**Background**
We run unattended sales points in cinemas, shopping centres and play areas. We need an automated ice cream vending kiosk that freezes liquid mix, serves one flavour of soft ice cream in a paper cup, and also sells small keychains. One attendant looks after several sites, so filling and washing must be quick. We expect to buy 200 kiosks a year.

**Goals**
- Serve 80 g in 40 s or less, with a choice of three sauces and two dry toppings.
- Give 80 servings between fills.
- Use our paper cup: rim 75 mm, foot 54 mm, height 60 mm, nesting at 6 mm. The cup's carrier must take 0.5 kg.
- Hold at least 30 keychains of up to 50 g, in four designs. They hang from wire loops 7 mm wide inside.
- Take orders on a 32 inch landscape touchscreen.
- Hand over ice cream and gifts between 0.5 and 1.3 m above the floor.
- Let the attendant take out, by hand, every moving part that touches the mix, and the topping containers.

**Constraints**
- At most 1.35 m wide, 1.0 m deep and 2.4 m high, with any sign. With the sign off, it must roll through a doorway 1.0 m wide and 2.0 m high.
- At most 320 kg empty.
- 230 V single phase from a 16 A socket; rated power 1,800 W.
- Indoors, 10 to 32 °C.
- Stored mix stays at or below 5 °C; sales stop if it has been warm.
- After a power cut, the ice cream outlet shuts within 5 s.
- No powered closure that a customer can reach may press harder than 40 N.
- Vending machine safety to IEC 60335-2-75; food-grade contact surfaces.
- Factory cost of at most €6,000, with tooling spread over the first 400 kiosks.

# The design

**What the brief fixes**

Eighty servings of 80 g are 6.4 kg, or 5.8 l of mix at about 1.1 kg/l. A stack of 90 of the given cups is 60 + 89 × 6 = 594 mm tall, so one upright tube holds the cups for a fill. The handover heights put the hatch low and the freezer above it. The 1,800 W limit bears hardest on refrigeration and beater.

**One cup, a row of stations**

The cup must visit a dropper, a nozzle, sauces, toppings and the hatch. A swinging arm could put the 422 mm between nozzle and hatch on a half circle of 422/π = 134 mm radius, but its middle stations would lie 134 mm further back, where the attendant reaches badly. I choose a straight slide instead. Every station then lies 120 mm behind the door's face.

The main bay is 889 mm wide. A narrow column beside it holds gifts above and electrics below. The hatch reaches from 618 to 818 mm above the floor, the gift outlet from 1,069 to 1,169 mm.

**Freezing within 1,800 W**

Mix runs by gravity from an 8.2 l hopper into a horizontal stainless cylinder of 85 mm bore. A feed pump would be one more thing to wash. The hopper is deep-drawn in one with the freezer's top, so its only seam in the mix is the weld round its outlet.

The beater gets a 0.75 kW motor at 1,400 rpm, which gives 5.1 N m. Reducing 8:1 by belt alone would need a 640 mm pulley against an 80 mm one. A 2:1 V-belt and a 4:1 planetary reducer fit, and give 175 rpm and 38 N m after losses. The weakest section that carries this torque is the shaft's 13.9 mm square: 38,000/(0.208 × 13.9³) = 68 MPa in shear; 304 stainless yields in shear at about 120 MPa. The reducer is rated for 100 N m.

A second condensing unit, for the hopper alone, would add a compressor, a coil and a fan for about 50 W of cooling. One unit therefore feeds both circuits, which also saves cost. Each circuit has its own solenoid and expansion valve. A pressure regulator keeps the hopper's coil at -4 °C or above; at 7.5 W/K it takes 7.5 × 7 = 52 W from mix at 3 °C. Mix starts to freeze at about -2.5 °C, so ice may form on the wall; if it does, the regulator must be set higher and the cooling worked out anew. A steel hood leads the condenser's air from side grille to rear louvres, away from the food.

**An outlet that shuts without mains**

A 24 mm acetal piston opens and shuts the port in a clear moulded dispensing door. A 400 N screw actuator moves it 50 mm at 15 mm/s. A spring return would have to overcome the self-locking screw, so a 2 F capacitor module closes the valve instead. That takes 24 V × 1 A × 3.3 s = 80 J, and from 24 down to 18 V the module gives 252 J.

The pusher raises about 0.5 bar; I size for 1 bar. On the 94 mm gasket this is 694 N, or 174 N on each of four M8 studs, besides the gasket's squeeze. The silicone gasket is 4 mm thick in a 3.1 mm seat, so it can follow some bowing of the door.

**Carrying the cup**

- **Slide.** About 4 kg moves, by estimate. At 1 m/s² it needs 4 N plus friction; the stepper and belt give 55 N. A 15 mm ball rail on an aluminium beam guides it over 500 mm.
- **Lift.** About 1.4 kg, cup included, weighs 14 N; the 8 mm lead screw gives 60 N over 200 mm.
- **Spin.** Gears of 24 and 72 teeth give 0.9 N m; a 0.5 kg cup needs less than 4.9 N × 37.5 mm = 0.18 N m.

At full lift the cup's rim stands 13 mm under the nozzle's cap.

**Cups, sauces and toppings**

Three acetal screws, geared together by a ring, carry the lowest cup's rim. Their 6 mm pitch equals the nesting step, so one turn drops one cup. Peristaltic pumps move sauce through hoses and never touch it. Each topping has a wire auger under its canister; two thumb screws free the whole container from its drive. The dropper and auger motors give 0.5 N m, the pumps 0.3 N m.

**The hatch and the gifts**

A 4 mm acrylic shutter closes the hatch. Its worm motor gives 14 N at the rack and 28 N at peak; the shutter adds about 3 N of weight. While it is up, the board blocks the slide's and lift's step pulses. A shield travelling with the cup shuts the delivery pocket against the chamber.

Four hooks, each a rod inside a wire helix, hold nine keychains apiece. One turn releases one. The motors give 0.7 N m; 0.45 kg of keychains, dragging on the wire with all its weight, takes 4.4 N × 9.5 mm = 0.04 N m. A steel flap, pushed right in, meets a baffle and shuts the way to the stock; pushed partly in, it leaves a way of up to about 40 mm.

**Making 200 a year**

The cabinet is mostly 1.2 mm steel sheet on a welded frame of 30 and 40 mm tube, laser-cut, bent and powder coated. Moulding the large screen surround would load 400 kiosks with a big tool, so the bezels are laser-cut acrylic. Moulds are kept for small, intricate pieces: dispensing door, nozzle cap, troughs, dropper screws and hook housings. The hopper earns its draw tool through hygiene. Shafts, hubs and the turntable are turned. Food-zone sheet is stainless 304.

**Power and cables**

Mains passes a 16 A residual-current breaker. Separate supplies feed 24 V drives and 12 V screen and lights. A stop button, the door switch and the dispensing door's switch drop the motion contactor, while cooling goes on. Leads to the lift run in a cable chain; those to the front door loop at its hinge.

**Assembly and washing**

The welded cabinet is coated first, then takes the condensing unit and sauce pumps. The freezer, foamed and with its beater in place, enters from the front; its motor, belt and refrigerant lines follow. The serving chamber, with slide and lift already built in, slides in round the freezer's lower part. Deck, dropper and toppings follow, then electrics, gift drawers, doors, rear panel and sign.

For washing, one pin and four hand nuts free the dispensing door with its piston, and the beater then pulls out forward with its seal.

**Check against the brief**

- **Size:** met. 1,170 mm wide and 868 mm deep over bezels, handle and louvres; 2,145 mm high. Without the sign it is 1,816 mm high and passes the doorway.
- **Mass:** estimated at 245 kg, perhaps 280 kg by the pieces' volumes; to be weighed. The castors are rated at 250 kg each.
- **Power:** not shown yet; to be tested. On the 24 V side the drives can briefly take 120 W, and board, valves and capacitor module 38 W. Both supplies, at 85% efficiency, lose 54 W as heat. With the beater at full speed that would make 1,000 + 570 for cooling + 146 for the 12 V loads + 158 + 54 = 1,928 W, 128 W too much. The inverter is therefore set to run the beater at 80% of its speed while those drives run. At the same torque its shaft then takes 600 W instead of 750 W, and with losses still at 250 W the sum is 850 + 570 + 146 + 158 + 54 = 1,778 W. This may slow the flow of ice cream by a fifth. The 22 W left rest on estimated losses; if the test shows more, the beater must slow further. The current while freezing, 7.5 + 3.3 + 2 = 13 A, suits the 16 A socket.
- **Servings:** met for cups and mix, with 90 cups and about 7.5 l below the air tube's top; sauce and topping portions have yet to be matched to their containers.
- **40 s:** to be tested. Slide 3.8 s, lift 7 s, valve 6.7 s, shutter 2 s and dropper 1 s leave 19.5 s, less the ramps, for flow, sauces and toppings.
- **Cup and 0.5 kg, three sauces, two toppings, touchscreen:** met. At the arm's slot, its weakest section, 0.5 kg causes 4.9 × 94.5/233 = 2 MPa; even soft aluminium yields above 20 MPa.
- **Keychains:** met, 36 on four hooks, whose 6 mm rods fit the 7 mm loops.
- **Handover heights:** met, 618 to 1,169 mm.
- **Removal by hand:** met for piston, beater with its seal, level float with the lid, and both topping containers. The cup's nest, which touches no mix, needs a key.
- **Mix temperature:** set to 2 to 4 °C, with a sales stop; to be tested at 32 °C, as is freezing recovery.
- **Outlet shut after a power cut:** met by calculation, 3.3 s.
- **40 N:** 31 N at standstill, by rating; the force as the closing shutter runs onto a hand is to be tested.
- **IEC 60335-2-75 and food contact:** missed at the gift flap, past which a child's hand can reach turning hooks; all else to be tested.
- **Cost:** not costed; parts, work and tooling must be priced against the €6,000 before release. One condensing unit, cut bezels and few moulds serve it.

Weak spots remain. The lift may sink when power fails, so its screw needs a brake. The gap behind the front door, in which the shutter runs, is open to the bay and needs a cover. The way round the gift flap reaches about 40 mm, which lets a child's hand through to the turning hooks; before release, a switch on the flap, which the model still lacks, must keep their motors off for as long as it is pushed in. Its place, and its lead's way past the gift door's hinge, have to be worked out. The hopper has no agitator, and must get one if the temperature test finds warm layers. There is no automatic rinse; whether filling and washing are quick enough has to be timed. The dispensing door's bowing at 1 bar needs a pressure test.

design.py (build123d, millimetres) builds the pieces and their assembly, and ends with product, the parts list, where each made piece names the folder of its shop programs. Part 1 of 8:

FILE: design.py
"""Soft-serve vending kiosk with a gift column.

x runs to the right from the left side, y back from the door's face, z up from the floor.
Cabinet sheets are drawn from that corner; each module (carrier, freezer, dropper, topping
unit, gift drawer, electrical plate, sign) is drawn about a datum of its own.
"""

import functools
import math

from build123d import *


# ---- Shop standards
SKIN = 1.2  # most cabinet sheet
PLATE = 2  # deck and brackets
CLEAR = {3: 3.4, 4: 4.5, 5: 5.5, 6: 6.6, 8: 9, 10: 11}  # clearance holes
PITCH = {3: 0.5, 4: 0.7, 5: 0.8, 6: 1, 8: 1.25, 10: 1.5}
SINK = {4: 9}  # countersinks for ISO 10642
PILOT, PASS = 3.3, 5  # pilot and clearance hole of a 4.2 tapping screw
CLINCH = {4: (5.4, 7.9), 5: (6.4, 8.7)}  # shank and body of self-clinching nuts
WELD_HEAD_D, WELD_HEAD_T = 14, 0.8  # flat head of a spot-weld stud
INSERT_D, INSERT_L = 5, 8  # heat-set inserts, M4
SENSOR_D = 8  # barrel sensors, M8 x 1
DRAFT, PIN_DRAFT = 1, 0.6  # degrees: on mouldings, and on their long pins and slides
SHAFT_D, MOTOR_PILOT = 6, 12.3  # shaft of the 37 mm gear motors, and the hole for their boss
WALL = {"cup tube": 3, "canister": 2, "spout": 1.5, "neck": 2, "copper": 1, "suction": 0.7, "sleeve": 2.5, "drain": 1, "well": 1}  # round tubes

# ---- Cabinet
WIDTH, DEPTH, HEIGHT, SHOULDER = 1150, 840, 1800, 90
PLINTH_Z, PLINTH_TUBE, TUBE, TUBE_WALL, SLEEVE_D = 80, 40, 30, 1.5, 14
BASE_Z = PLINTH_Z + PLINTH_TUBE
FLOOR_Z = BASE_Z + SKIN
SHELL_Y = 42  # the skins begin behind the doors
REAR_Y = DEPTH - SKIN
ROOF_X = 120  # weld between a side and the roof
SPLIT_X = 889  # between door and column
BAY_X0, BAY_X1 = SPLIT_X + SKIN, WIDTH - SKIN
BAY_X = (BAY_X0 + BAY_X1) / 2
POST_X = (SKIN + TUBE / 2, SPLIT_X - TUBE / 2)  # inner frame
POST_Y = (75, REAR_Y - TUBE / 2)
POST_TOP, LOW_Z, DECK_Z = 1700, 395, 835  # tops of posts and rails
LOW_RAIL_Y, DECK_RAIL_Y, DECK_ARM_Y = (POST_Y[0], 375), (415, 645), 200
CASTOR_X, CASTOR_Y, CASTOR_PAD, PAD_T = 72, 58, (15, 120), 8
CASTOR_HOLES, CASTOR_TRAIL, WHEEL_D = 58, 42, 52
CASTOR_H = PLINTH_Z - PAD_T
REAR_Z = (142, 1300)
REAR_OPENINGS = (((70, 820), REAR_Z), ((920, 1100), (210, 1170)))  # x and z
PANEL_LAP, REAR_PANEL_T = 20, 1
INLET_Y, INLET_Z = (440, 770), (150, 440)  # condenser air, left side
HOOD_X, HOOD_Y, HOOD_Z, HOOD_T, BAFFLE_X = 823, 412, 462, 0.8, 99.4  # walls off the condensing unit
LOUVRE_L, LOUVRE_W, LOUVRE_H = 100, 18, 10
LOUVRE_PITCH = (120, 26)
LOUVRE_FIELDS = (((160, 164), (6, 12)), ((160, 560), (2, 4)), ((1010, 240), (1, 6)), ((1010, 940), (1, 6)))  # first louvre, columns and rows
MESH, MESH_T, MESH_RIM = (118, 170), 0.5, 8  # behind the louvres outside the hood
GROMMET_D, SMALL_GROMMET_D, CHUTE_Z = 40, 16, 1190
DECK_WAY, UPPER_WAY, DOOR_WAY, CHAMBER_WAY, PUMP_WAY, COOLER_WAY, MOTOR_WAY = (440, 1130), (510, 1130), (580, 1130), (270, 760), (480, 250), (660, 250), (770, 494)  # y, z in the partition
HOOK_WAY, LIGHT_WAY, LINER_WAY = (950, 720), (1100, 720), (470, 740)  # x, y in the chute; x, z in the liner
MAINS_XZ, MAINS_WINDOW = (1010, 165), (62, 38)  # the inlet, low in the electrical bay, and its window in the rear panel
AERIAL_XY, AERIAL_STUD = (840, 503), 12  # on the roof behind the sign

# ---- Doors
PAN = 40  # depth of the door and column pans
DOOR_BEND_R = 0.8  # the punch's nose
DOOR_Z, SEAM_Z, SEAM_GAP = 124, 1035, 3
COLUMN_X = SPLIT_X + 2
KNUCKLE_R, LEAF_T, LEAF_W, KNUCKLE_GAP = 3.5, 1.5, 20, 4  # piano hinge 40 x 1.5
HINGE_OUT = KNUCKLE_R - LEAF_T - SKIN
HINGE_Y = SHELL_Y - KNUCKLE_GAP
DOOR_HINGE_Z, GIFT_HINGE_Z, SERVICE_HINGE_L, FLAP_HINGE_L = (200, 1700), (1250, 1700), 900, 160
RIB_Z, RIB_W, RIB_X, STILE_Z = (200, 1140, 1705), 20, (30, 860), (140, 1780)
SEAL_W, SEAL_Y = 10, (PAN - 1, 50)  # sponge strip in the gap behind the door's edge
LOCK_X, LOCK_Z = 810, 917
STRIKE_T, CAM_T, CAM_PLAY, SWITCH_XZ = 3, 6, 0.6, (872, 1708)
CAM_W, CAM_REACH, CAM_RAMP = 28, 66, 2
CAM_Y = SHELL_Y + SKIN + STRIKE_T + CAM_PLAY
LATCH_Y, LATCH_Z, LATCH_THROW = 110, 1560, 14  # gift door's inside bolt
SERVICE_Y, SERVICE_Z, SERVICE_GAP = (288, 729), (212, 1143), 2
SERVICE_LOCK_Y, SERVICE_LOCK_Z, KEEPER = 310, 689, 15
SERVICE_CAM = SKIN + KEEPER + CAM_PLAY
SERVICE_CAM_T, SERVICE_STILE_Y = 4, 326

# ---- Bezels, windows and lights
DIFFUSER_T, FACE_T, PANE_T, LIGHT_W = 12, 3, 4, 5
WINDOW_T, PANE_LAP, LEAD_HOLE, FIXING_DEPTH = 6, 30, 5, 12
SCREEN_XZ, GLASS, SCREEN_RIM, SCREEN_BODY = (440, 1421), (740, 430), (815, 505), (716, 406)
WINDOW_XZ, WINDOW, WINDOW_NOTCH, WINDOW_BAND = (273, 673), (346, 500), (143, 116), 34
HATCH_XZ, HATCH, HATCH_RIM = (650, 718), (165, 200), (208, 240)
OUTLET_Z, OUTLET, OUTLET_RIM = 1119, (150, 100), (216, 157)
GIFT_WINDOW_Z, GIFT_WINDOW = 1437, (168, 434)
SIDE_WINDOW_YZ, SIDE_BAR = (403, 1442), 78
FLAP_Y, FLAP_Z = SKIN + WELD_HEAD_T, 1192
FLAP_W, FLAP_L, FLAP_SWING, BAFFLE_RIDGE = 246, 130, 60, (215, 1218)

# ---- Sign: glyph, left edge and width; the scoop's balls as x, y, radius
SIGN_X, SIGN_Y, SIGN_DEEP = 133, 116, 25
SIGN_RIM, SIGN_BORDER = 30, 16
SIGN_GLYPHS = (("I", 30, 30), ("C", 69, 97), ("E", 174, 74), ("C", 408, 97), ("R", 515, 88), ("E", 615, 77), ("A", 699, 98), ("M", 805, 118))
SIGN_LINE, SIGN_TALL, SIGN_STROKE = 33, 102, 28
SIGN_CONE_AT = (303, 33)
SCOOP = ((2, 226, 44), (80, 229, 53), (124, 185, 45), (55, 192, 42))
CONE = ((-14, 0, 10), (16, 0, 10), (103, 132, 2), (-15, 168, 2))
WORD_XZ, WORD_TALL, WORD_STROKE, WORD_BORDER, WORD_DEEP = (28, 262), 64, 22, 8, 15
SHORT_WORD = (("I", 0, 24), ("C", 31, 62), ("E", 100, 50))
LONG_WORD = (("C", 182, 64), ("R", 253, 64), ("E", 324, 52), ("A", 382, 68), ("M", 456, 76))
BADGE_XZ, BADGE_SCALE, BADGE_LEAN = (377, 882), 0.47, -8
BLOCK_LAMP = (50, 12)

# ---- Serving chamber and its stations along the cup's line
CUP_Y, HOME_X, NOZZLE_X, SAUCE_X, TOPPING_X, DROPPER_X = 120, 150, 228, 350, (411, 479), 570
PARK_X = DROPPER_X  # between orders the carrier waits under the dropper, behind the door's skin
CHAMBER_X, CHAMBER_Y, LINER_T, LINER_TOP = (45, 845), (62, 392), 0.8, 800
CHAMBER_Z, LINER_Y = LOW_Z + SKIN, CHAMBER_Y[1] - SKIN
CHAMBER_RIM = 35
CHAMBER_SCREW_X, DECK_SCREW_X, DECK_X = (240, 680), (560, 800), (324, CHAMBER_X[1] - SKIN - PLATE)
SKIRT_Z, DECK_LIP, CANOPY_LIP, NOSE_GAP = 790, 35, 20, 6
SPLASH_X, SPLASH_Z, SPLASH_FIXINGS = (167, 395), 510, (48, 74, 235, 777)  # sides and foot; its screws' pitches and middle
SAUCE_BLOCK, SAUCE_BLOCK_T, SAUCE_R, SAUCE_WAY = (36, 64), 10, 9, 32
CUP_RIM, CUP_NECK, CUP_FOOT, CUP_H, CUP_LIP, CUP_NEST, CUPS = 75, 69, 54, 60, 2.5, 6, 90
DRIP_X, DRIP_W, DRIP_H = (100, 730), 100, 22

# ---- Delivery pocket behind the hatch: a fixed half, and a shield that the carrier brings
POCKET_X, POCKET_Y, POCKET_Z = (564, 740), (13, 174), (612, 803)
POCKET_SPLIT, JAMB_Y, POCKET_GAP, SHIELD_T, NEST_WAY = 612, 56, 3, 1.5, 72
STAY_X, STAY_Z, STAY_T = -50, (228, 278), 3
CUP_SENSOR_D, CUP_SENSOR_L = 18, 34  # M18 x 1

# ---- Cup slide
SLIDE_Y, BEAM, BEAM_X, FOOT_H, FOOT_X = 300, 40, (55, 780), 30, (140, 660)
BEAM_Z, BEAM_SLOT = CHAMBER_Z + FOOT_H + BEAM, 20
SLIDE_TRAVEL, SLIDE_RAIL_L = HATCH_XZ[0] - HOME_X, 600
SLIDE_MID = HOME_X + SLIDE_TRAVEL / 2
RAIL_15 = dict(w=15, h=10, pitch=40, top=16, wide=32, long=58.8, holes=25)  # miniature ball rails
RAIL_12 = dict(w=12, h=8, pitch=25, top=13, wide=27, long=45.4, holes=20)
BELT_X, BELT_Y, BELT_Z, BELT_W, BELT_T = (72, 745), 52, 18.35, 9, 1.2  # HTD 3M
PULLEY_TEETH, PULLEY_OD, BELT_PITCH = 20, 18.34, 3
END_T, STOP_X, BUFFER_Z = 4, (98, 702), 20
CHAIN, CHAIN_X, CHAIN_Y, CHAIN_Z, CHAIN_SOCKET = (18, 15), 420, 334, (407, 455), 20  # cable chain: outside of a link, its fixed end, its two runs

# ---- Cup lift and turntable
LIFT_Y, LIFT_TRAVEL, LIFT_LEAD, LIFT_RAIL_L = 240, 200, 8, 275
CARRIAGE_W, CARRIAGE_T, MAST_Y, MAST_W, MAST_TOP, COVER_Y, COVER_W = 70, 8, (28, 38), 60, 290, -25, 64
CLIP_X, CLIP_REACH, CLIP_T = 10, 9, 1  # the spin motor's lead on the mast
BLOCK_Z, BLOCK_H, BLOCK_Y = 37, 32, (-17, 15)
ARM_Z, ARM_T, REACH = BLOCK_Z + BLOCK_H / 2, 10, LIFT_Y - CUP_Y
MODULE, PINION_TEETH, TABLE_TEETH, GEAR_W, BACKLASH = 1, 24, 72, 8, 0.1
TABLE_GEAR_Z, TABLE_NECK_D, TABLE_TOP, NEST_PIN_D, NEST_PIN_R = 3, 24, 22, 4, 7
NEST_D, NEST_Z, NEST_FLOOR, SERVE_LIFT = 68, (15.5, 54), 28, 48
GEAR_COVER_R, GEAR_COVER_Z = 40, (12, 14.5)  # under and over its roof
SEAT_D, SEAT_W, SEAT_WAY, BUSH_D, SPIN_WALL, HEAD_ROOM = 27.98, 8, 24, 10, 7, 6.5

# ---- Cup dropper and topping units
RING_MODULE, RING_TEETH, SCROLL_TEETH, RING_BORE, RING_SEAT = 1.5, 60, 15, 78, 84  # a tooth bears 13 MPa at the rated 0.5 N m
SCROLL_R, RING_BACKLASH = RING_MODULE * (RING_TEETH + SCROLL_TEETH) / 2, 0.2
SCROLL_ROOT, SCROLL_CREST, SCROLL_Z, SCROLL_RIB, JOURNAL = 18, 21, 22.3, 2.2, 16
SCROLL_FOOT, SCROLL_WALL, SCROLL_FLANK, SCROLL_CORE = 18.5, 2.2, 8, 12
STRIP_DROP, PIVOT_HOLE, TARGET_R, SCROLL_TOP = 4.5, 6.1, 13, 42
COUPLING, COUPLING_Z = 12, (33, 47)  # across the flats
DROPPER_BASE_T, DROPPER_GAP, DROPPER_TOP_T, CUP_TUBE_L = 10, 40, 5, 600
DROPPER_TOP = DROPPER_BASE_T + DROPPER_GAP
TROUGH_Y, TROUGH, TROUGH_WALL, AUGER_Z, AUGER_BORE, AUGER_WIRE = 132, (66, 110, 60), 10, 20, 25, 4
CANISTER_Y, CANISTER_D, CANISTER_L, CANISTER_SEAT, THROAT_D = 66, 60, 400, 10, 22
CANISTER_PLAY, FUNNEL_D, SPOUT_D, AUGER_PLATE_T, TAB_W = 0.3, 56, 40, 3, 30
TROUGH_T, TROUGH_D, TROUGH_FOOT_L, TROUGH_FACE, FLAP_SCREW_Z = 3, 32, 96, (36, 54), 46
SEAL_LEAD, THUMB_L, THUMB_NECK = (2.5, 20), 8, 36  # length and angle of an O-ring's lead-in, ISO 3601-2
HUB_D, HUB_Z, HUB_SCREW_Z, WIRE_D, COIL_Z = 16, (7, 80), 13, 3, 64  # z from a gear motor's face
DOG_Z, TONGUE_Z, TONGUE_T, TONGUE_BEVEL, DOG_MOUTH, SPINDLE_D, SPINDLE_Z = (HUB_Z[0], 30), (23, 31), 3, 1.4, 8, 12, (34, 60)
SPINDLE_GROOVE, AUGER_START = (9.5, 2.1), 50
E_CLIP, E_CLIP_GROOVE, E_CLIP_Z = (9, 18.5, 1.1), 1.15, 32.7  # DIN 6799: groove, outside, thickness
DOG_SLACK = 88
COIL_R = (HUB_D + WIRE_D) / 2
AUGER_COIL, GIFT_COIL = (18, 5), (35, 9.5)  # pitch, turns

# ---- Freezer, from the cylinder's axis at the front plate's face
FREEZER_Y, FREEZER_Z, FREEZER_BASE_T, BASE_W, BASE_H, BASE_END_H, BASE_Y = 160, 915, 2.5, 280, 50, 36, 236
CYLINDER_D, CYLINDER_WALL, CYLINDER_L, CHEEK_T = 89, 2, 300, 6
BORE_R = CYLINDER_D / 2 - CYLINDER_WALL
CASE_W, CASE_L, CASE_TOP, FOAM, COLLAR_D, POUR_D = 220, 350, 283, 20, 112, 20
CASE_FOOT = DECK_Z + FREEZER_BASE_T - FREEZER_Z
BELLY_W, BELLY_R, FLARE_Z = 180, 20, (30, 50)  # the case's lower part, which stands out into the chamber
BASE_TOP = CASE_FOOT - FREEZER_BASE_T + BASE_H
FREEZER_BOLT_X, HANGER_X, HANGER_Y, MOTOR_PLATE_Y = (-122, 122), 115, (380, 450), (348, 476)
OUTFALL_XY, OUTFALL_D, OUTFALL_L, WASTE_XY = (85, 415), 10, 28, (560, 200)
HOPPER_W, HOPPER_R, HOPPER_FLOOR, HOPPER_Y = 168, 12, 110, (CHEEK_T + FOAM, CASE_L - CHEEK_T - FOAM)
HOPPER_CORNER, HOPPER_LIP_R = 35, 6
NECK_Y, NECK_D, NECK_Z = 280, 20, 43
WELL_Y, WELL_D, WELL_PROBE = 310, 8, (5.9, 75)  # for the cylinder's thermistor
EVAPORATOR_D, EVAPORATOR_PITCH, EVAPORATOR_TURNS, EVAPORATOR_Y = 8, 14, 15, 46
EVAPORATOR_R = TAIL_R = (CYLINDER_D + EVAPORATOR_D) / 2  # one former for the coil and its tails
HOOPS, HOOP_Y, HOOP_TOP, HOOP_R = 7, 50, 232, HOPPER_R + SKIN + EVAPORATOR_D / 2
TAIL_X, BARREL_TAIL, HOPPER_TAIL = (HOPPER_W + EVAPORATOR_D) / 2, (370, 60), (392, 245)  # y and z of the coils' ends
SOCKET, TEE_ARM, VALVE_L, SOLENOID_L, REGULATOR_L = 8, 16, 24, 56, 44  # brazing sockets; what each valve adds to its line
VALVE_FOOT, VALVE_SHELF_T, REGULATOR_Y = 16, 3, 20  # from a valve's axis to its tapped foot
PIPE_CLIP_Z, PIPE_STAY_T, BAND_T = (560, 865, 1170), 1.5, 0.8
LIQUID_CLIP, SUCTION_CLIP = (6, 5.3, 11.5), (25, 14.8, 21)  # P-clips: bore, height of its axis, and from there to the screw
LINE_R, LINE_Z, BRANCH_R, LAGGING_D = 30, 310, (15, 20), 28
END_Y, END_WALL, END_HUB_D, END_HUB_Y = 316, 6, 50, 336
SEAL_SQUEEZE = 2.5  # of the rear boot; the beater floats 0.5
BELL_Y, BELL_D, BELL_NOSE_D = (END_Y + END_WALL, 370), 110, 76
SPIGOT_D, REDUCER_PCD, SHOULDER_Y, VEE_Y = 60, 96, 512, 530
VEE_D, VEE_CENTRES, REDUCER_RATIO = (80, 160), 273.6, 4  # V-belt A 900
LUG_Y, GUARD_Y, GUARD_X, GUARD_Z, GUARD_DEEP, GUARD_COVER_T = 494, 506, 122, (-345, 100), 50, 0.8
MOTOR_H, MOTOR_PLATE_T = 80, 5  # IEC 80 B3
MOTOR_PLATE_Z = MOTOR_H - VEE_CENTRES
SPIDER_PITCH = 91  # a blade bears 23 MPa between two spiders at 38 N m
BEATER_D, NOSE_D, SQUARE, SQUARE_Y, SPIDER_Y, SPIDER_T = 20, 12, 14, (340, 364), range(112, 295, SPIDER_PITCH), 5
BLADE_R, BLADE_NOTCH_R, BLADE_Y, BLADE_T = (27, 42.3), 30, (96, 311), 5
BLADE_NOTCHES = [(y + SPIDER_T / 2, SPIDER_T + play) for y, play in zip(SPIDER_Y, (3, 0.5, 3))]  # middle and width: one locates the blade, the others let it shrink
BEATER_WIRE, BEATER_COIL = 8, (22, SPIDER_PITCH, 2.1)  # radius, pitch, turns
CORE_D, CORE_Y, FLIGHT, FLIGHT_COIL, FLIGHT_Y = 44, (16, 94), (20, 4), (40, 2), 10  # the pusher: flat bar; pitch and turns
HEAD_H, HEAD_T, HEAD_PLATE, HEAD_WALL, HEAD_RIM, EAR_D, KNOB_PITCH = 116, 20, 4, 3.8, 3.5, 17, (90, 120)
HEAD_W = KNOB_PITCH[0] + EAR_D
KNOB_D, KNOB_L, KNOB_R, KNOB_STEM, KNOB_THREAD = 26, 30, 9, (16, 10), 17
PISTON_Y, PISTON_D, PORT_Z, PORT_D, DRAW = CUP_Y - FREEZER_Y, 24, -32, 16, 50
PISTON_Z, O_RING_Z, PIN_Z, SHELF_Z, SHELF_W, SHELF_L = (-66.5, 95), (-54, -10), 85, 151, 84, 66
CANOPY_Z = FREEZER_Z + SHELF_Z
SPLASH_TOP = FREEZER_Z + CASE_FOOT - NOSE_GAP
GASKET_D, GASKET_T, GASKET_SEAT_D, GASKET_SEAT = 94, 4, 99, 3.1  # the seat lies in the front collar; the cylinder's end is flush with its floor
NOZZLE_D, NOZZLE_Z, BEAD, BEAD_Z = 30, -67, 0.5, -62.5
STAR_T, STAR_TOP, STAR_POINTS, STAR_R = 2, -59, 6, (5.5, 15)
SNAP_ROOM = 0.25  # between the nozzle's bead and the catch of the seated star cap
NOSE_SEAT, NOSE_DEPTH, PIN_HOLE, DRAIN_D, AIR_BORE, FEED_HOLE = 16, 14, 6.1, 8, 10, 4
HEAD_PILOT_D, HEAD_PILOT_L, MAGNET_D, MAGNET_T, MAGNET_XY, HEAD_SWITCH_Z = 2 * BORE_R - 0.15, 6, 10, 3, (25, -10), 70
CONDENSER_XY, CONDENSER_HOLES = (325, 605), (390, 350)
COIL_X, COIL_W, COIL_SPAN, COIL_GASKET_T = -217, 300, (20, 310), 12  # face of the condenser's coil
LIQUID_STUB, SUCTION_STUB, LIQUID_D, SUCTION_D = (250, 5, 200), (280, -45, 200), 6, 9.52
PLINTH_CROSS_X = (CONDENSER_XY[0] - CONDENSER_HOLES[0] / 2, CONDENSER_XY[0] + CONDENSER_HOLES[0] / 2, POST_X[1])
SAUCE_XY, SAUCE_RACK_T, PUMP_X, PUMP_Y, PUMP_Z = (220, 230), 1.5, (-70, 0, 70), 30, 205

# ---- Hatch shutter, from the hatch's middle
SHUTTER_W, SHUTTER_Z, SHUTTER_Y, SHUTTER_TRAVEL = 226, (-110, 150), 5, 200
GUIDE_X, GUIDE_Z, GUIDE_T, GUIDE_PLAY = (107, 132), (-122, 362), 22, 0.4
SLOT_Z = (SHUTTER_Z[0] - 3, SHUTTER_Z[1] + SHUTTER_TRAVEL + 3)  # its ends stop the shutter if a sensor fails
RACK_X, RACK_BACK, RACK_Z, RACK_T, SHUTTER_PINION_Z = -93, -105, (-85, 150), 10, 130  # the teeth pass the pocket's jamb by 6
RACK_GAPS = range(-68, 7)  # counted from the pinion
LIGHT_BEAM = (17, -92)  # y, z: over the sill and under the rack

# ---- Gift drawers
DRAWER_YZ, DRAWER_L, DRAWER_TRAVEL, RUNNER_T = ((168, 1452), (108, 1685)), 400, 300, 12.7
RUNNER_X = (BAY_X1 - BAY_X0) / 2 - RIB_W
TRAY_X, TRAY_TOP, TRAY_H, TRAY_L, TRAY_LIP, MULLION = RUNNER_X - RUNNER_T, 34, 56, 420, 10, 18
HOOK_X, HOOK_Z, ROD_Z = (-40, 40), -4, (62, 390)  # the helix ends 6 past the rod
HOUSING_W, HOUSING_Y, HOUSING_Z, HOUSING_T = 58, (4, 360), (-15, 11), 2
TWIN_L, TWIN_GAP, TUNNEL_W, HOUSING_BOSS_D, HOUSING_BOSS_Y = 16, 11, 36, 8, (70, 320)
HOOK_COVER_H = TRAY_TOP - SKIN - HOUSING_Z[1] - 0.5
BULKHEAD_Z, BULKHEAD_T, HOOK_BUSH_D = 54, 3, 18  # from the motors' face
KEY_RING_R, KEY_WIRE, KEY_LOOP, KEYCHAIN_Y = 12, 1.6, (7, 26), 96.5

# ---- Electrical plate, from its middle
PANEL_YZ, PANEL_SIZE, PANEL_RISE = (510, 690), (390, 780), 15
BOARD_XY, BOARD_SIZE, BOARD_T, BOARD_RISE = (0, 285), (220, 130), 1.6, 8
BOARD_HOLES = [(x, y) for x in (-105, 0, 105) for y in (-60, 60)]
SOCKET_Y = 54
UPPER_SOCKETS = {"actuator": -92, "auger 1": -81, "auger 2": -70, "dropper": -59, "turn": -46, "probe": -32, "speed": -18,
                 "interlock": 14, "door": 34, "hook 1": 62, "hook 2": 84}
MIDDLE_SOCKETS = {"hook 3": -75, "hook 4": -53, "barrel valve": 22, "hopper valve": 32, "head": 43, "service": 60}
SIDE_SOCKETS = {"buffer": -92, "barrel probe": -40}
LOWER_SOCKETS = {"cup": -92, "slide home": -79, "lift home": -66, "spin": -49, "slide step": -32, "lift step": -19,
                 "pump 1": 12, "pump 2": 22, "pump 3": 32, "cooler": 42, "motion": 52, "inverter": 64, "rail": 78, "supply": 91}
SOCKETS = {name: (x, y) for row, y in ((UPPER_SOCKETS, SOCKET_Y), (MIDDLE_SOCKETS, 12), (SIDE_SOCKETS, -20), (LOWER_SOCKETS, -SOCKET_Y)) for name, x in row.items()}
DRIVER_XY, MODEM_XY, SUPPLY_XY, INVERTER_XY = ((-120, 130), (10, 130)), (135, 130), ((-75, -5), (-75, -140)), (140, -75)
BUFFER_XY = (88, 48)
DIN_Y, DIN_L = -300, 340
BREAKER_X, DRIVE_BREAKER_X, CONTACTOR_X, TERMINAL_X = 130, -145, (5, -35), (68, -100)


# ======================================================================== Drawing aids
LEFT, RIGHT, FRONT, BACK, DOWN, UP = (-1, 0, 0), (1, 0, 0), (0, -1, 0), (0, 1, 0), (0, 0, -1), (0, 0, 1)
CUT = Mode.SUBTRACT


def level(z):
    """Sketch plane seen from above."""
    return Plane.XY.offset(z)


def facing(y):
    """Sketch plane seen from the front; it extrudes toward the viewer."""
    return Plane.XZ.offset(-y)


def flank(x):
    """Sketch plane seen from the right."""
    return Plane.YZ.offset(x)


def mid(span):
    return (span[0] + span[1]) / 2


def length(span):
    return span[1] - span[0]


def polar(r, degrees):
    return r * math.cos(math.radians(degrees)), r * math.sin(math.radians(degrees))


def corners(w, h, x=0, y=0):
    return [(x + i * w / 2, y + j * h / 2) for i in (-1, 1) for j in (-1, 1)]


def seats(way, points):
    """Places of fasteners whose heads look along way."""
    return [Plane(origin=p, z_dir=way).location for p in points]


def within(datum, places):
    return [datum * p for p in places]


def pattern(places, shape):
    return [p * shape for p in places]


def each(datums, places):
    return [d * p for d in datums for p in places]


def outline(points):
    """A closed sketch through corners (x, y) or (x, y, radius)."""
    ends = []
    for before, p, after in zip([points[-1], *points[:-1]], points, [*points[1:], points[0]]):
        at, r = Vector(p[:2]), p[2] if len(p) > 2 else 0
        a, b = (Vector(before[:2]) - at).normalized(), (Vector(after[:2]) - at).normalized()
        half = math.radians(a.get_angle(b)) / 2
        ends.append((at + a * (r / math.tan(half)), at + (a + b).normalized() * (r / math.sin(half) - r), at + b * (r / math.tan(half))) if r > 0 else (at,))
    edges = [Edge.make_three_point_arc(*e) for e in ends if len(e) == 3]
    edges += [Edge.make_line(e[-1], f[0]) for e, f in zip(ends, ends[1:] + ends[:1]) if (e[-1] - f[0]).length > 1e-6]
    face = Face(Wire(edges))
    return Sketch([face if face.normal_at().Z > 0 else -face])


def rect(x0, x1, y0, y1, r=0):
    return outline([(x0, y0, r), (x1, y0, r), (x1, y1, r), (x0, y1, r)])


def tile(size, r=0, grow=0):
    """A centred rectangle, grown all round."""
    w, h = size[0] / 2 + grow, size[1] / 2 + grow
    return rect(-w, w, -h, h, r and r + grow)


def disc(d, x=0, y=0):
    return Sketch([Face(Wire.make_circle(d / 2, Plane((x, y, 0))))])


def hexagon(across):
    return outline([polar(across / math.sqrt(3), a) for a in range(0, 360, 60)])


def slot(a, b, w):
    run = Vector(b) - Vector(a)
    return Pos(*a) * Rot(0, 0, math.degrees(math.atan2(run.Y, run.X))) * rect(-w / 2, run.length + w / 2, -w / 2, w / 2, w / 2)


def union(sketches):
    first, *rest = sketches
    return first + rest


def grown(points, by):
    """Corners of an anticlockwise outline, moved outward."""
    moved = []
    for before, p, after in zip([points[-1], *points[:-1]], points, [*points[1:], points[0]]):
        a, b = (Vector(p[:2]) - Vector(before[:2])).normalized(), (Vector(after[:2]) - Vector(p[:2])).normalized()
        shift = Vector(a.Y + b.Y, -a.X - b.X) * (by / (1 + a.dot(b)))
        moved.append((p[0] + shift.X, p[1] + shift.Y, max(p[2] + math.copysign(1, a.cross(b).Z) * by, 0)))
    return moved


def folded(points, t):
    """Section of a bent sheet: points follow one face, the metal lies to their left. Bends have an inside radius of t, or a point's third number."""
    ways = [(Vector(b[:2]) - Vector(a[:2])).normalized() for a, b in zip(points, points[1:])]
    near, far = [], []
    for p, a, b in zip(points, ways[:1] + ways, ways + ways[-1:]):
        turn, r = a.cross(b).Z, p[2] if len(p) > 2 else t
        shift = Vector(-a.Y - b.Y, a.X + b.X) * (t / (1 + a.dot(b)))
        radii = (0, 0) if abs(turn) < 1e-9 else (r + t, r) if turn > 0 else (r, r + t)
        near.append((p[0], p[1], radii[0]))
        far.append((p[0] + shift.X, p[1] + shift.Y, radii[1]))
    return outline(near + far[::-1])


# Features: each acts on the part that is being built.
def pad(sketch, plane, amount, mode=Mode.ADD):
    extrude((plane * sketch).faces(), amount=amount, dir=plane.z_dir, mode=mode)


def drafted(sketch, plane, amount, mode=Mode.ADD, draft=DRAFT):
    """A pad that narrows on its way."""
    extrude((plane * sketch).faces(), amount=abs(amount), dir=plane.z_dir * math.copysign(1, amount), taper=draft, mode=mode)


def lean(depth, draft=DRAFT):
    return depth * math.tan(math.radians(draft))


def block(x0, x1, y0, y1, z0, z1, mode=Mode.ADD):
    pad(rect(x0, x1, y0, y1), level(z0), z1 - z0, mode)


def turned(profile, mode=Mode.ADD, at=Location()):
    """Revolves corners (radius, z) about the z axis of a place."""
    revolve((at * (Plane.XZ * outline(profile))).faces(), at.z_axis, mode=mode)


def bore(places, d, depth, start=0):
    """A hole under each fastener's seat, from start to depth below it."""
    add([p * Solid.make_cylinder(d / 2, depth - start, level(-depth)) for p in places], mode=CUT)


def drilled(places, d, depth, start=0):
    """Blind holes that end in the drill's point."""
    point = Solid.make_cone(0, d / 2, 0.3 * d, level(-depth - 0.3 * d))
    add([p * Solid.make_cylinder(d / 2, depth - start, level(-depth)).fuse(point) for p in places], mode=CUT)


def tapped(places, d, depth, start=0):
    """Blind threads, drilled three pitches deeper."""
    drilled(places, d - PITCH[d], depth + 3 * PITCH[d], start)
    bore(places, d, depth, start)


def countersunk(places, d):
    with Locations(*places):
        CounterSinkHole(CLEAR[d] / 2, SINK[d] / 2, counter_sink_angle=90)


def flange(a, b, out, up, height, t=SKIN):
    """A square bend along the flat's edge a to b (on its outer face); the flange stands 2 t further out."""
    plane = Plane(origin=a, x_dir=out, z_dir=Vector(out).cross(Vector(up)))
    pad(folded([(0, 0), (2 * t, 0), (2 * t, height)], t), plane, (Vector(b) - Vector(a)).dot(plane.z_dir))


def pan(x0, x1, y0, y1, z, height, t=SKIN):
    """A level sheet with four flanges up and open corners."""
    x0, x1, y0, y1 = x0 + 2 * t, x1 - 2 * t, y0 + 2 * t, y1 - 2 * t
    block(x0, x1, y0, y1, z, z + t)
    for x, out in ((x0, LEFT), (x1, RIGHT)):
        flange((x, y0 + t, z), (x, y1 - t, z), out, UP, height, t)
    for y, out in ((y0, FRONT), (y1, BACK)):
        flange((x0 + t, y, z), (x1 - t, y, z), out, UP, height, t)


def channel(w, h, t, z=0):
    """Section of a gutter, by its outside."""
    return folded([(-w / 2, z + h), (-w / 2, z), (w / 2, z), (w / 2, z + h)], t)


def channel_end(w, h, t, z=0):
    """What shuts that gutter's end."""
    return outline([(t - w / 2, z + h), (t - w / 2, z + t, t), (w / 2 - t, z + t, t), (w / 2 - t, z + h)])


def box_tube(size, plane, long):
    pad(tile(size, 2 * TUBE_WALL) - tile(size, 2 * TUBE_WALL, -TUBE_WALL), plane, long)


def gear(module, teeth, backlash=BACKLASH):
    """Spur teeth of 20 degrees, the first on +x."""
    r = module * teeth / 2
    base, root, tip = r * math.cos(math.radians(20)), r - 1.25 * module, r + module

    def half(at):
        roll = math.acos(min(base / at, 1))
        return math.degrees((math.pi * module / 2 - backlash) / (2 * r) + math.tan(math.radians(20)) - math.radians(20) - math.tan(roll) + roll)

    foot, edges = max(base, root), []
    for k in range(teeth):
        a, b = 360 * k / teeth, 360 * (k + 1) / teeth
        for way in (-1, 1):
            edges.append(Edge.make_three_point_arc(*(polar(q, a + way * half(q)) for q in (foot, (foot + tip) / 2, tip))))
            if foot > root:
                edges.append(Edge.make_line(polar(root, a + way * half(foot)), polar(foot, a + way * half(foot))))
        edges.append(Edge.make_line(polar(tip, a - half(tip)), polar(tip, a + half(tip))))
        edges.append(Edge.make_line(polar(root, a + half(foot)), polar(root, b - half(foot))))
    return Sketch([Face(Wire(edges))])


def bent_path(start, heading, toward, moves):
    """Centre line of a wire or tube. Moves: ("FEED", length), ("TURN", degrees), ("BEND", degrees, radius[, pitch])."""
    at, way, side, edges = Vector(start), Vector(heading).normalized(), Vector(toward).normalized(), []
    for kind, amount, *rest in moves:
        if kind == "FEED":
            edges.append(Edge.make_line(at, at + way * amount))
            at += way * amount
        elif kind == "TURN":
            side = side.rotate(Axis((0, 0, 0), way), amount)
        else:
            r, pitch = rest[0], rest[1] if len(rest) > 1 else 0
            axis = Axis((0, 0, 0), way.cross(side))
            count = math.ceil(amount / 180)
            for _ in range(count):
                step, centre = amount / count, at + side * r
                if pitch:
                    edges.append(Plane(centre, x_dir=-side, z_dir=axis.direction) * Edge.make_helix(pitch, pitch * step / 360, r))
                else:
                    edges.append(Edge.make_three_point_arc(*(centre - side.rotate(axis, a) * r for a in (0, step / 2, step))))
                way, side = way.rotate(axis, step), side.rotate(axis, step)
                at = centre - side * r + axis.direction * (pitch * step / 360)
    return Wire(edges)


def bent(d, path, wall=0):
    with BuildPart() as wire:
        with BuildSketch(Plane(path[0], z_dir=path[1])):
            Circle(d / 2)
            if wall:
                Circle(d / 2 - wall, mode=CUT)
        sweep(path=bent_path(*path), is_frenet=len(path[3]) == 1)
    return wire.part


def coil_path(r, pitch, turns, z):
    """A right-handed helix about z that starts on +x."""
    return (r, 0, z), BACK, LEFT, [("BEND", 360 * turns, r, pitch)]


def square_path(points, r):
    """Square bends of radius r at each inner point; two that meet make one return bend."""
    runs = [Vector(b) - Vector(a) for a, b in zip(points, points[1:])]
    moves = [("FEED", runs[0].length - r)]
    for k in range(1, len(runs)):
        angle = 90
        if moves[-1][1] < 1e-6:
            moves, angle = moves[:-2], 180
        elif k > 1:
            side, aim = -runs[k - 2].normalized(), runs[k].normalized()
            moves.append(("TURN", math.degrees(math.atan2(runs[k - 1].normalized().cross(side).dot(aim), side.dot(aim)))))
        moves += [("BEND", angle, r), ("FEED", runs[k].length - (r if k == len(runs) - 1 else 2 * r))]
    return points[0], tuple(runs[0].normalized()), tuple(runs[1].normalized()), moves


# ======================================================================== Datums and fastener patterns
def on_front(x, z):
    return Plane((x, 0, z), x_dir=RIGHT, z_dir=FRONT)


def from_behind(plane, points, under=SKIN):
    """Seats of screws that pass from inside into what lies on the skin."""
    return within(plane.location, seats(DOWN, [(x, y, -under) for x, y in points]))


SCREEN_AT, WINDOW_AT, HATCH_AT = on_front(*SCREEN_XZ), on_front(*WINDOW_XZ), on_front(*HATCH_XZ)
OUTLET_AT, GIFT_WINDOW_AT = on_front(BAY_X, OUTLET_Z), on_front(BAY_X, GIFT_WINDOW_Z)
WORD_AT, LOCK_AT = on_front(*WORD_XZ), on_front(LOCK_X, LOCK_Z)
BADGE_AT = Plane(on_front(*BADGE_XZ).location * Rot(0, 0, BADGE_LEAN))
SIDE_WINDOW_AT = Plane((WIDTH, *SIDE_WINDOW_YZ), x_dir=BACK, z_dir=RIGHT)
SERVICE_LOCK_AT = Plane((WIDTH, SERVICE_LOCK_Y, SERVICE_LOCK_Z), x_dir=FRONT, z_dir=RIGHT)
LATCH_AT = Plane((SPLIT_X, LATCH_Y, LATCH_Z), x_dir=UP, z_dir=LEFT)
SIGN_AT = Plane((SIGN_X, SIGN_Y, HEIGHT), x_dir=RIGHT, z_dir=FRONT)
DOOR_HINGE_AT = Pos(-HINGE_OUT, HINGE_Y, mid(DOOR_HINGE_Z))
GIFT_HINGE_AT = Pos(WIDTH + HINGE_OUT, HINGE_Y, mid(GIFT_HINGE_Z)) * Rot(0, 180, 0)
SERVICE_HINGE_AT = Pos(WIDTH + HINGE_OUT, SERVICE_Y[1] + KNUCKLE_GAP, mid(SERVICE_Z)) * Rot(0, 180, 0)
FLAP_HINGE_AT = Plane((BAY_X, FLAP_Y + KNUCKLE_R, FLAP_Z), x_dir=FRONT, z_dir=LEFT).location

CASTORS = [Pos(x, y, 0) for x in (CASTOR_X, WIDTH - CASTOR_X) for y in (CASTOR_Y, DEPTH - CASTOR_Y)]
CASTOR_SCREWS = seats(DOWN, [(x, y, CASTOR_H - 4) for x, y in corners(CASTOR_HOLES, CASTOR_HOLES)])
SCREEN_FIXINGS = [*corners(776, 466), (0, -234), (0, 234)]
WINDOW_FIXINGS = [(-190, -200), (-190, 200), (190, -200), (190, 80), (-70, 267), (0, -267)]
WINDOW_STUD_XY = [(-190, -120), (-190, 10), (-190, 140), (190, -120), (190, 10), (-130, 267), (-10, 267), (120, 151), (-100, -267), (100, -267)]
HATCH_FIXINGS = [(0, -110), (0, 110)]
OUTLET_FIXINGS = [(-95, 0), (95, 0)]
SIDE_FIXINGS = corners(496, 200)
SHORT_WORD_FIXINGS, LONG_WORD_FIXINGS, BADGE_FIXINGS = [(28, 8), (96, 32)], [(249, 32), (453, 50)], [(12, 42), (30, 100)]
SIGN_FIXINGS = [(10, 85), (150, 14), (383, 335), (650, 13), (650, 155), (940, 85)]
SIGN_FOOT_X = (90, 345, 600, 860)
SIGN_SCREWS = from_behind(Plane.XY, SIGN_FIXINGS, 0)
SIGN_FOOT_SCREWS = from_behind(Plane.XY, [(x, 50) for x in (90, 300, 600, 860)], PLATE)
ROOF_SCREWS = seats(BACK, [(x, PLATE, -35) for x in SIGN_FOOT_X])
SIGN_LEAD = (840, 85)
DOOR_TRIM_SCREWS = [
    *from_behind(SCREEN_AT, SCREEN_FIXINGS),
    *from_behind(WINDOW_AT, WINDOW_FIXINGS),
    *from_behind(HATCH_AT, HATCH_FIXINGS),
    *from_behind(WORD_AT, SHORT_WORD_FIXINGS + LONG_WORD_FIXINGS),
    *from_behind(BADGE_AT, BADGE_FIXINGS),
]
WINDOW_STUDS = from_behind(WINDOW_AT, WINDOW_STUD_XY)
OUTLET_SCREWS = from_behind(OUTLET_AT, OUTLET_FIXINGS)
SIDE_SCREWS = from_behind(SIDE_WINDOW_AT, SIDE_FIXINGS)
STRAPS = [Pos(SCREEN_XZ[0] + x, SKIN + TUBE, SCREEN_XZ[1]) for x in (-200, 200)]  # VESA 400 x 200
STRAP_SCREWS = seats(BACK, [(0, PLATE, z - SCREEN_XZ[1]) for z in RIB_Z[1:]])
VESA_SCREWS = seats(BACK, [(0, PLATE, z) for z in (-100, 100)])
JUNCTION_AT = Plane((SCREEN_XZ[0], SKIN + TUBE, RIB_Z[1]), x_dir=LEFT, z_dir=BACK).location
JUNCTION_SCREWS = seats(UP, [(x, 0, 3) for x in (-58, 58)])
PANE_STRIPS = [Pos(BAY_X + x, SKIN, GIFT_WINDOW_Z) for x in (-98, 98)]
PANE_STUDS = seats(BACK, [(0, 0, z) for z in (-170, 170)])
LEAF_HOLE = 13
DOOR_RIVETS = seats(LEFT, [(HINGE_OUT, LEAF_HOLE, z) for z in range(-700, 701, 200)])
GIFT_HINGE_STUDS = seats(RIGHT, [(HINGE_OUT + SKIN, LEAF_HOLE, z) for z in (-180, 0, 180)])
FLAP_STUDS = seats(BACK, [(BAY_X + x, SKIN, FLAP_Z + LEAF_HOLE) for x in (-60, 60)])
LATCH_SCREWS = seats(UP, [(x, 0, 3) for x in (-22, 22)])
COLUMN_TOP_SCREWS = seats(UP, [(BAY_X + x, 25, SEAM_Z - SEAM_GAP) for x in (-80, 80)])
COLUMN_FOOT_SCREWS = seats(UP, [(BAY_X + x, PLINTH_TUBE / 2, FLOOR_Z) for x in (-80, 80)])
REAR_FIXINGS = [*((x, z) for x in (60, 830, 1110) for z in (200, 735, 1270)), (445, REAR_Z[0] - PANEL_LAP / 2), (445, REAR_Z[1] + PANEL_LAP / 2)]
REAR_SCREWS = seats(BACK, [(x, DEPTH + REAR_PANEL_T, z) for x, z in REAR_FIXINGS])
REAR_NUTS = seats(FRONT, [(x, REAR_Y, z) for x, z in REAR_FIXINGS])
INLET_SCREWS = seats(LEFT, [(-SKIN, y, z) for y, z in corners(length(INLET_Y) + PANEL_LAP, length(INLET_Z) + PANEL_LAP, mid(INLET_Y), mid(INLET_Z))])
MESHES = [Plane((x + i * LOUVRE_PITCH[0], DEPTH, z + (nz - 1) * LOUVRE_PITCH[1] / 2), x_dir=RIGHT, z_dir=FRONT) for (x, z), (nx, nz) in LOUVRE_FIELDS[1:] for i in range(nx)]
INSIDE_FRONT = Plane((0, 0, 0), x_dir=LEFT, z_dir=BACK).location  # for what is drawn as seen from behind
LOCK_CAM_SCREW, SERVICE_CAM_SCREW = seats(DOWN, [(0, 0, -CAM_Y - CAM_T), (0, 0, -SERVICE_CAM - SERVICE_CAM_T)])
DOOR_LIGHT_LEADS = [
    *from_behind(SCREEN_AT, [(-300, -(SCREEN_RIM[1] + LIGHT_W) / 2)]),
    *from_behind(WINDOW_AT, [(-120, WINDOW[1] / 2 + WINDOW_BAND + LIGHT_W / 2)]),
    *from_behind(HATCH_AT, [(-40, -(HATCH_RIM[1] + LIGHT_W) / 2)]),
]
BLOCK_LAMPS = from_behind(WORD_AT, [(x, WORD_TALL / 2) for x in (55, 300, 400, 495)], 0) + from_behind(BADGE_AT, [(35, 83)], 0)
(OUTLET_LIGHT_LEAD,) = from_behind(OUTLET_AT, [(95, (OUTLET_RIM[1] + LIGHT_W) / 2)])
(SIDE_LIGHT_LEAD,) = from_behind(SIDE_WINDOW_AT, [(265 + LIGHT_W / 2, 80)])
GROMMETS = seats(RIGHT, [(BAY_X0, y, z) for y, z in (DECK_WAY, UPPER_WAY, DOOR_WAY, CHAMBER_WAY, PUMP_WAY, COOLER_WAY, MOTOR_WAY)])
CHUTE_GROMMETS = seats(UP, [(x, y, CHUTE_Z + SKIN) for x, y in (HOOK_WAY, LIGHT_WAY)])
(ROOF_GROMMET,) = seats(UP, [(SIGN_X + SIGN_LEAD[0], 200, HEIGHT)])
AERIAL_AT = Pos(*AERIAL_XY, HEIGHT)
(DOOR_SWITCH_AT,) = seats(FRONT, [(SWITCH_XZ[0], SHELL_Y, SWITCH_XZ[1])])
MAINS_AT, MAINS_CUT = Plane((MAINS_XZ[0], DEPTH, MAINS_XZ[1]), x_dir=LEFT, z_dir=BACK), (33, 25)  # IEC 60320 C20

MAINS_SCREWS = seats(UP, [(x, 0, 3) for x in (-22, 22)])
STATION_AT = Plane((SPLIT_X, 190, 980), x_dir=FRONT, z_dir=LEFT).location  # stop and wash buttons
STATION_SCREWS = seats(UP, [(x, 0, 3) for x in (-62, 62)])

# Chamber and slide
CHAMBER_SCREWS = seats(UP, [(x, y, CHAMBER_Z) for x in CHAMBER_SCREW_X for y in LOW_RAIL_Y])
SPLASH_SCREWS = seats(FRONT, [(x, LINER_Y - LINER_T - SKIN, z) for x, z in corners(*SPLASH_FIXINGS)])
(LINER_GROMMET,) = seats(BACK, [(LINER_WAY[0], LINER_Y, LINER_WAY[1])])
DECK_SCREWS = seats(UP, [(x, DECK_ARM_Y + TUBE / 2, DECK_Z + PLATE) for x in DECK_SCREW_X])
DECK_REAR_SCREWS = seats(FRONT, [(x, LINER_Y - LINER_T, LINER_TOP - 12) for x in (mid(TOPPING_X), 750)])
CANOPY_X = (CHAMBER_X[0], DECK_X[0] - PLATE + SKIN)
CANOPY_SCREWS = seats(RIGHT, [(CANOPY_X[1], 76, DECK_Z + DECK_LIP - 10)]) + seats(FRONT, [(80, LINER_Y - LINER_T, CANOPY_Z - CANOPY_LIP / 2)])
CANOPY_GROMMET = Pos(NOZZLE_X + 66, FREEZER_Y - 20, CANOPY_Z + SKIN)
SAUCE_BLOCK_AT, SAUCE_FIXINGS = Pos(SAUCE_X, CUP_Y, DECK_Z + PLATE), [(0, -24), (0, 24)]
SAUCE_SCREWS = from_behind(Plane(SAUCE_BLOCK_AT), SAUCE_FIXINGS, PLATE)
FITTINGS = seats(UP, [(*polar(SAUCE_R, a), SAUCE_BLOCK_T) for a in (240, 0, 120)])
CUP_SENSOR_AT, CUP_SENSOR_WAY = seats(LEFT, [(x, CUP_Y, 665) for x in (POCKET_X[1] - SKIN, CHAMBER_X[1] - SKIN - LINER_T)])
SLIDE_AT = Pos(0, SLIDE_Y, BEAM_Z)
FOOT_SCREWS = seats(DOWN, [(x + dx, 0, LOW_Z - BEAM_Z) for x in FOOT_X for dx in (-18, 18)])
SLIDE_RAIL_SCREWS = seats(UP, [(SLIDE_MID + k * RAIL_15["pitch"], 0, RAIL_15["h"] - 4.5) for k in range(-7, 8)])
END_SCREWS = seats(UP, [(x, 0, END_T) for x in (63, 78, 728, 768)])
SLIDE_MOTOR_AT, IDLER_AT = Pos(BELT_X[1], BELT_Y, 0), Pos(BELT_X[0], BELT_Y, 0)
SLIDE_MOTOR_SCREWS = seats(DOWN, [(x, y, -5) for x, y in corners(47.14, 47.14)])  # NEMA 23
BUFFERS = seats(RIGHT, [(STOP_X[0], 0, BUFFER_Z)]) + seats(LEFT, [(STOP_X[1], 0, BUFFER_Z)])
(SLIDE_SENSOR,) = seats(RIGHT, [(STOP_X[0] + 15, -28, BUFFER_Z)])
ANCHOR_SCREWS = seats(DOWN, [(CHAIN_X + CHAIN_SOCKET / 2, CHAIN_Y + y, LOW_Z) for y in (-15, 15)])

# Lift, from the foot of its screw
LIFT_AT = Pos(PARK_X, LIFT_Y, BEAM_Z + RAIL_15["top"])
CARRIAGE_SCREWS = seats(UP, [(x, y, CARRIAGE_T) for x, y in corners(RAIL_15["holes"], RAIL_15["holes"], 0, SLIDE_Y - LIFT_Y)])
LIFT_MOTOR_SCREWS = seats(UP, [(x, y, CARRIAGE_T) for x, y in corners(31, 31)])  # NEMA 17
CLAMP_SCREWS = seats(UP, [(x, 86, CARRIAGE_T + 5) for x in (-12, 12)])
MAST_SCREWS = seats(DOWN, [(x, mid(MAST_Y), 0) for x in (-17, 17)])
CAP_SCREWS = seats(UP, [(x, mid(MAST_Y), MAST_TOP + CARRIAGE_T) for x in (-17, 17)])
LIFT_RAIL_AT = Plane((0, MAST_Y[0], (CARRIAGE_T + MAST_TOP) / 2), x_dir=UP, z_dir=FRONT).location
LIFT_RAIL_SCREWS = within(LIFT_RAIL_AT, seats(UP, [(k * RAIL_12["pitch"], 0, RAIL_12["h"] - 4.5) for k in range(-5, 6)]))
BLOCK_SCREWS = seats(FRONT, [(x, BLOCK_Y[0], z) for x, z in corners(RAIL_12["holes"], RAIL_12["holes"], 0, BLOCK_Z)])
LIFT_NUT_SCREWS = seats(DOWN, [(0, y, BLOCK_Z - BLOCK_H / 2 - 3.5) for y in (-8, 8)])
ARM_SCREWS = seats(UP, [(x, 0, ARM_Z + ARM_T) for x in (-18, 18)])
COVER_SCREWS = seats(FRONT, [(x, COVER_Y - SKIN, z + CARRIAGE_T / 2) for x in (-24, 24) for z in (0, MAST_TOP)])
(LIFT_SENSOR,) = seats(FRONT, [(20, BLOCK_Y[1] + 1.5, BLOCK_Z)])
STAY_SCREWS = seats(BACK, [(-20, MAST_Y[1] + STAY_T, z) for z in (STAY_Z[0] + 9, STAY_Z[1] - 21)])
CHAIN_SCREWS = seats(RIGHT, [(CARRIAGE_W / 2 + END_T, y, CARRIAGE_T / 2) for y in (76, 86)])
CLIPS = [Plane((CLIP_X + CLIP_REACH, MAST_Y[1], z), x_dir=LEFT, z_dir=BACK).location for z in (95, 150)]
TABLE_AT = Pos(0, -REACH, ARM_Z + ARM_T)
NEST_PIN = Pos(NEST_PIN_R, 0, TABLE_TOP)
NEST_INSERT, NEST_SCREW = Pos(0, 0, TABLE_TOP), Pos(0, 0, NEST_FLOOR)
GEAR_COVER_SCREWS = seats(UP, [(x, 74, GEAR_COVER_Z[1]) for x in (-11, 11)])
SPIN_MOTOR_AT = Pos(0, MODULE * (PINION_TEETH + TABLE_TEETH) / 2 - REACH, ARM_Z) * Rot(0, 0, 180)
GEAR_MOTOR_HOLES = [(x, y - 7) for x, y in (polar(15.5, a) for a in (30, 150, 270))]  # 37 mm gear motor
WORM_MOTOR_HOLES = corners(33, 18, -8.5)


def motor_screws(t, holes=GEAR_MOTOR_HOLES):
    return seats(UP, [(x, y, t) for x, y in holes])


def shaft_forward(x, y, z):
    return Plane((x, y, z), x_dir=LEFT, z_dir=FRONT).location


# Dropper and toppings
DROPPER_AT = Pos(DROPPER_X, CUP_Y, DECK_Z + PLATE)
SCROLLS = [Rot(0, 0, a) * Pos(0, -SCROLL_R, 0) for a in (180, 300, 60)]
SCROLL_LEAD = Rot(0, 0, 10)  # at rest a thread's upper end has run this far under the rim
SCROLLS_AT = [DROPPER_AT * at * SCROLL_LEAD.inverse() for at in SCROLLS]
SPACER_XY = [(-42, 60), (42, 60), (-24, -48), (24, -48)]
SPACER_LOW_SCREWS = seats(DOWN, [(x, y, -PLATE) for x, y in SPACER_XY])
SPACER_TOP_SCREWS = seats(UP, [(x, y, DROPPER_TOP + DROPPER_TOP_T) for x, y in SPACER_XY])
DROPPER_MOTOR_AT = SCROLLS[0] * Pos(0, 0, DROPPER_TOP + DROPPER_TOP_T) * Rot(0, 180, 0)
PIVOTS = each(SCROLLS[1:], [Pos(0, 0, DROPPER_TOP + DROPPER_TOP_T)])
(DROPPER_SENSOR,) = within(SCROLLS[2], seats(DOWN, [(0, -TARGET_R, DROPPER_TOP - 3)]))
TURN_TARGET = Pos(0, -TARGET_R, DROPPER_TOP - 4.5)
(COUPLING_SCREW,) = seats(BACK, [(0, 5.5, mid(COUPLING_Z))])
TOPPINGS = [Pos(x, TROUGH_Y, DECK_Z + PLATE) for x in TOPPING_X]
AUGER_AT = shaft_forward(0, TROUGH[1] + SPINDLE_Z[0], AUGER_Z)
TROUGH_SCREWS = seats(UP, [(x, 18, TROUGH_T) for x in (-22, 22)])
TROUGH_NUTS = seats(DOWN, [(s.position.X, s.position.Y, -PLATE) for s in TROUGH_SCREWS])
(TOPPING_FLAP_SCREW,) = seats(FRONT, [(0, -1, FLAP_SCREW_Z)])
(HUB_SCREW,) = seats(BACK, [(0, 7.5, HUB_SCREW_Z)])

# Freezer
FREEZER_AT = Pos(NOZZLE_X, FREEZER_Y, FREEZER_Z)
LYING = Rot(-90, 0, 0)  # lays a turned piece along +y
BEATER_AT, MOTOR_AT = FREEZER_AT * LYING, FREEZER_AT * Pos(0, 0, -VEE_CENTRES) * LYING
FREEZER_BOLTS = seats(UP, [(x, y - FREEZER_Y, CASE_FOOT) for x in FREEZER_BOLT_X for y in DECK_RAIL_Y])
HANGER_XY = [(x, y) for x in (-HANGER_X, HANGER_X) for y in HANGER_Y]
MOTOR_FEET = corners(125, 100, 0, SHOULDER_Y - 100)
MOTOR_BOLTS = seats(UP, [(x, y, MOTOR_PLATE_Z + MOTOR_PLATE_T) for x, y in MOTOR_FEET])
KNOBS = seats(FRONT, [(x, -HEAD_T, z) for x, z in corners(*KNOB_PITCH)])
CASE_SCREWS = seats(RIGHT, [(CASE_W / 2 + LINER_T, y, z) for y in (CHEEK_T / 2, CASE_L - CHEEK_T / 2) for z in (70, 230)])
CASE_SIDES = [Location(), Pos(0, CASE_L, 0) * Rot(0, 0, 180)]
REDUCER_SCREWS = seats(UP, [(*polar(REDUCER_PCD / 2, a), BELL_Y[1] + 8) for a in range(45, 360, 90)])
(VEE_SCREW,) = seats(BACK, [(0, 20, SHOULDER_Y + 33)])
STAR_Z = NOZZLE_Z - STAR_T
DRAW_BRACKET_SCREWS = seats(FRONT, [(x, -END_T, z) for x, z in corners(64, 25, 0, SHELF_Z + 40)])
ACTUATOR_SCREWS = seats(DOWN, [(x, y, SHELF_Z) for x, y in corners(30, 30, 0, PISTON_Y)])
(SPEED_SENSOR,) = seats(BACK, [(-58, VEE_Y - 11.5, -16)])
GUARD_SPACERS = seats(BACK, [(s * (GUARD_X - 12), GUARD_Y + SKIN, z) for z in (-62, GUARD_Z[0] + 12, GUARD_Z[1] - 12) for s in (-1, 1)])
GUARD_SCREWS = [s * Pos(0, 0, -SKIN - FREEZER_BASE_T * (k < 2)) * Rot(180, 0, 0) for k, s in enumerate(GUARD_SPACERS)]
PROBE_AT = Pos(0, 120, CASE_TOP + SKIN)
(WELL_AT,) = seats(RIGHT, [(CYLINDER_D / 2, WELL_Y, 0)])
LID_T = LINER_T + FOAM + SKIN
HEAD_MAGNET = Pos(*MAGNET_XY, HEAD_H / 2 + MAGNET_T)
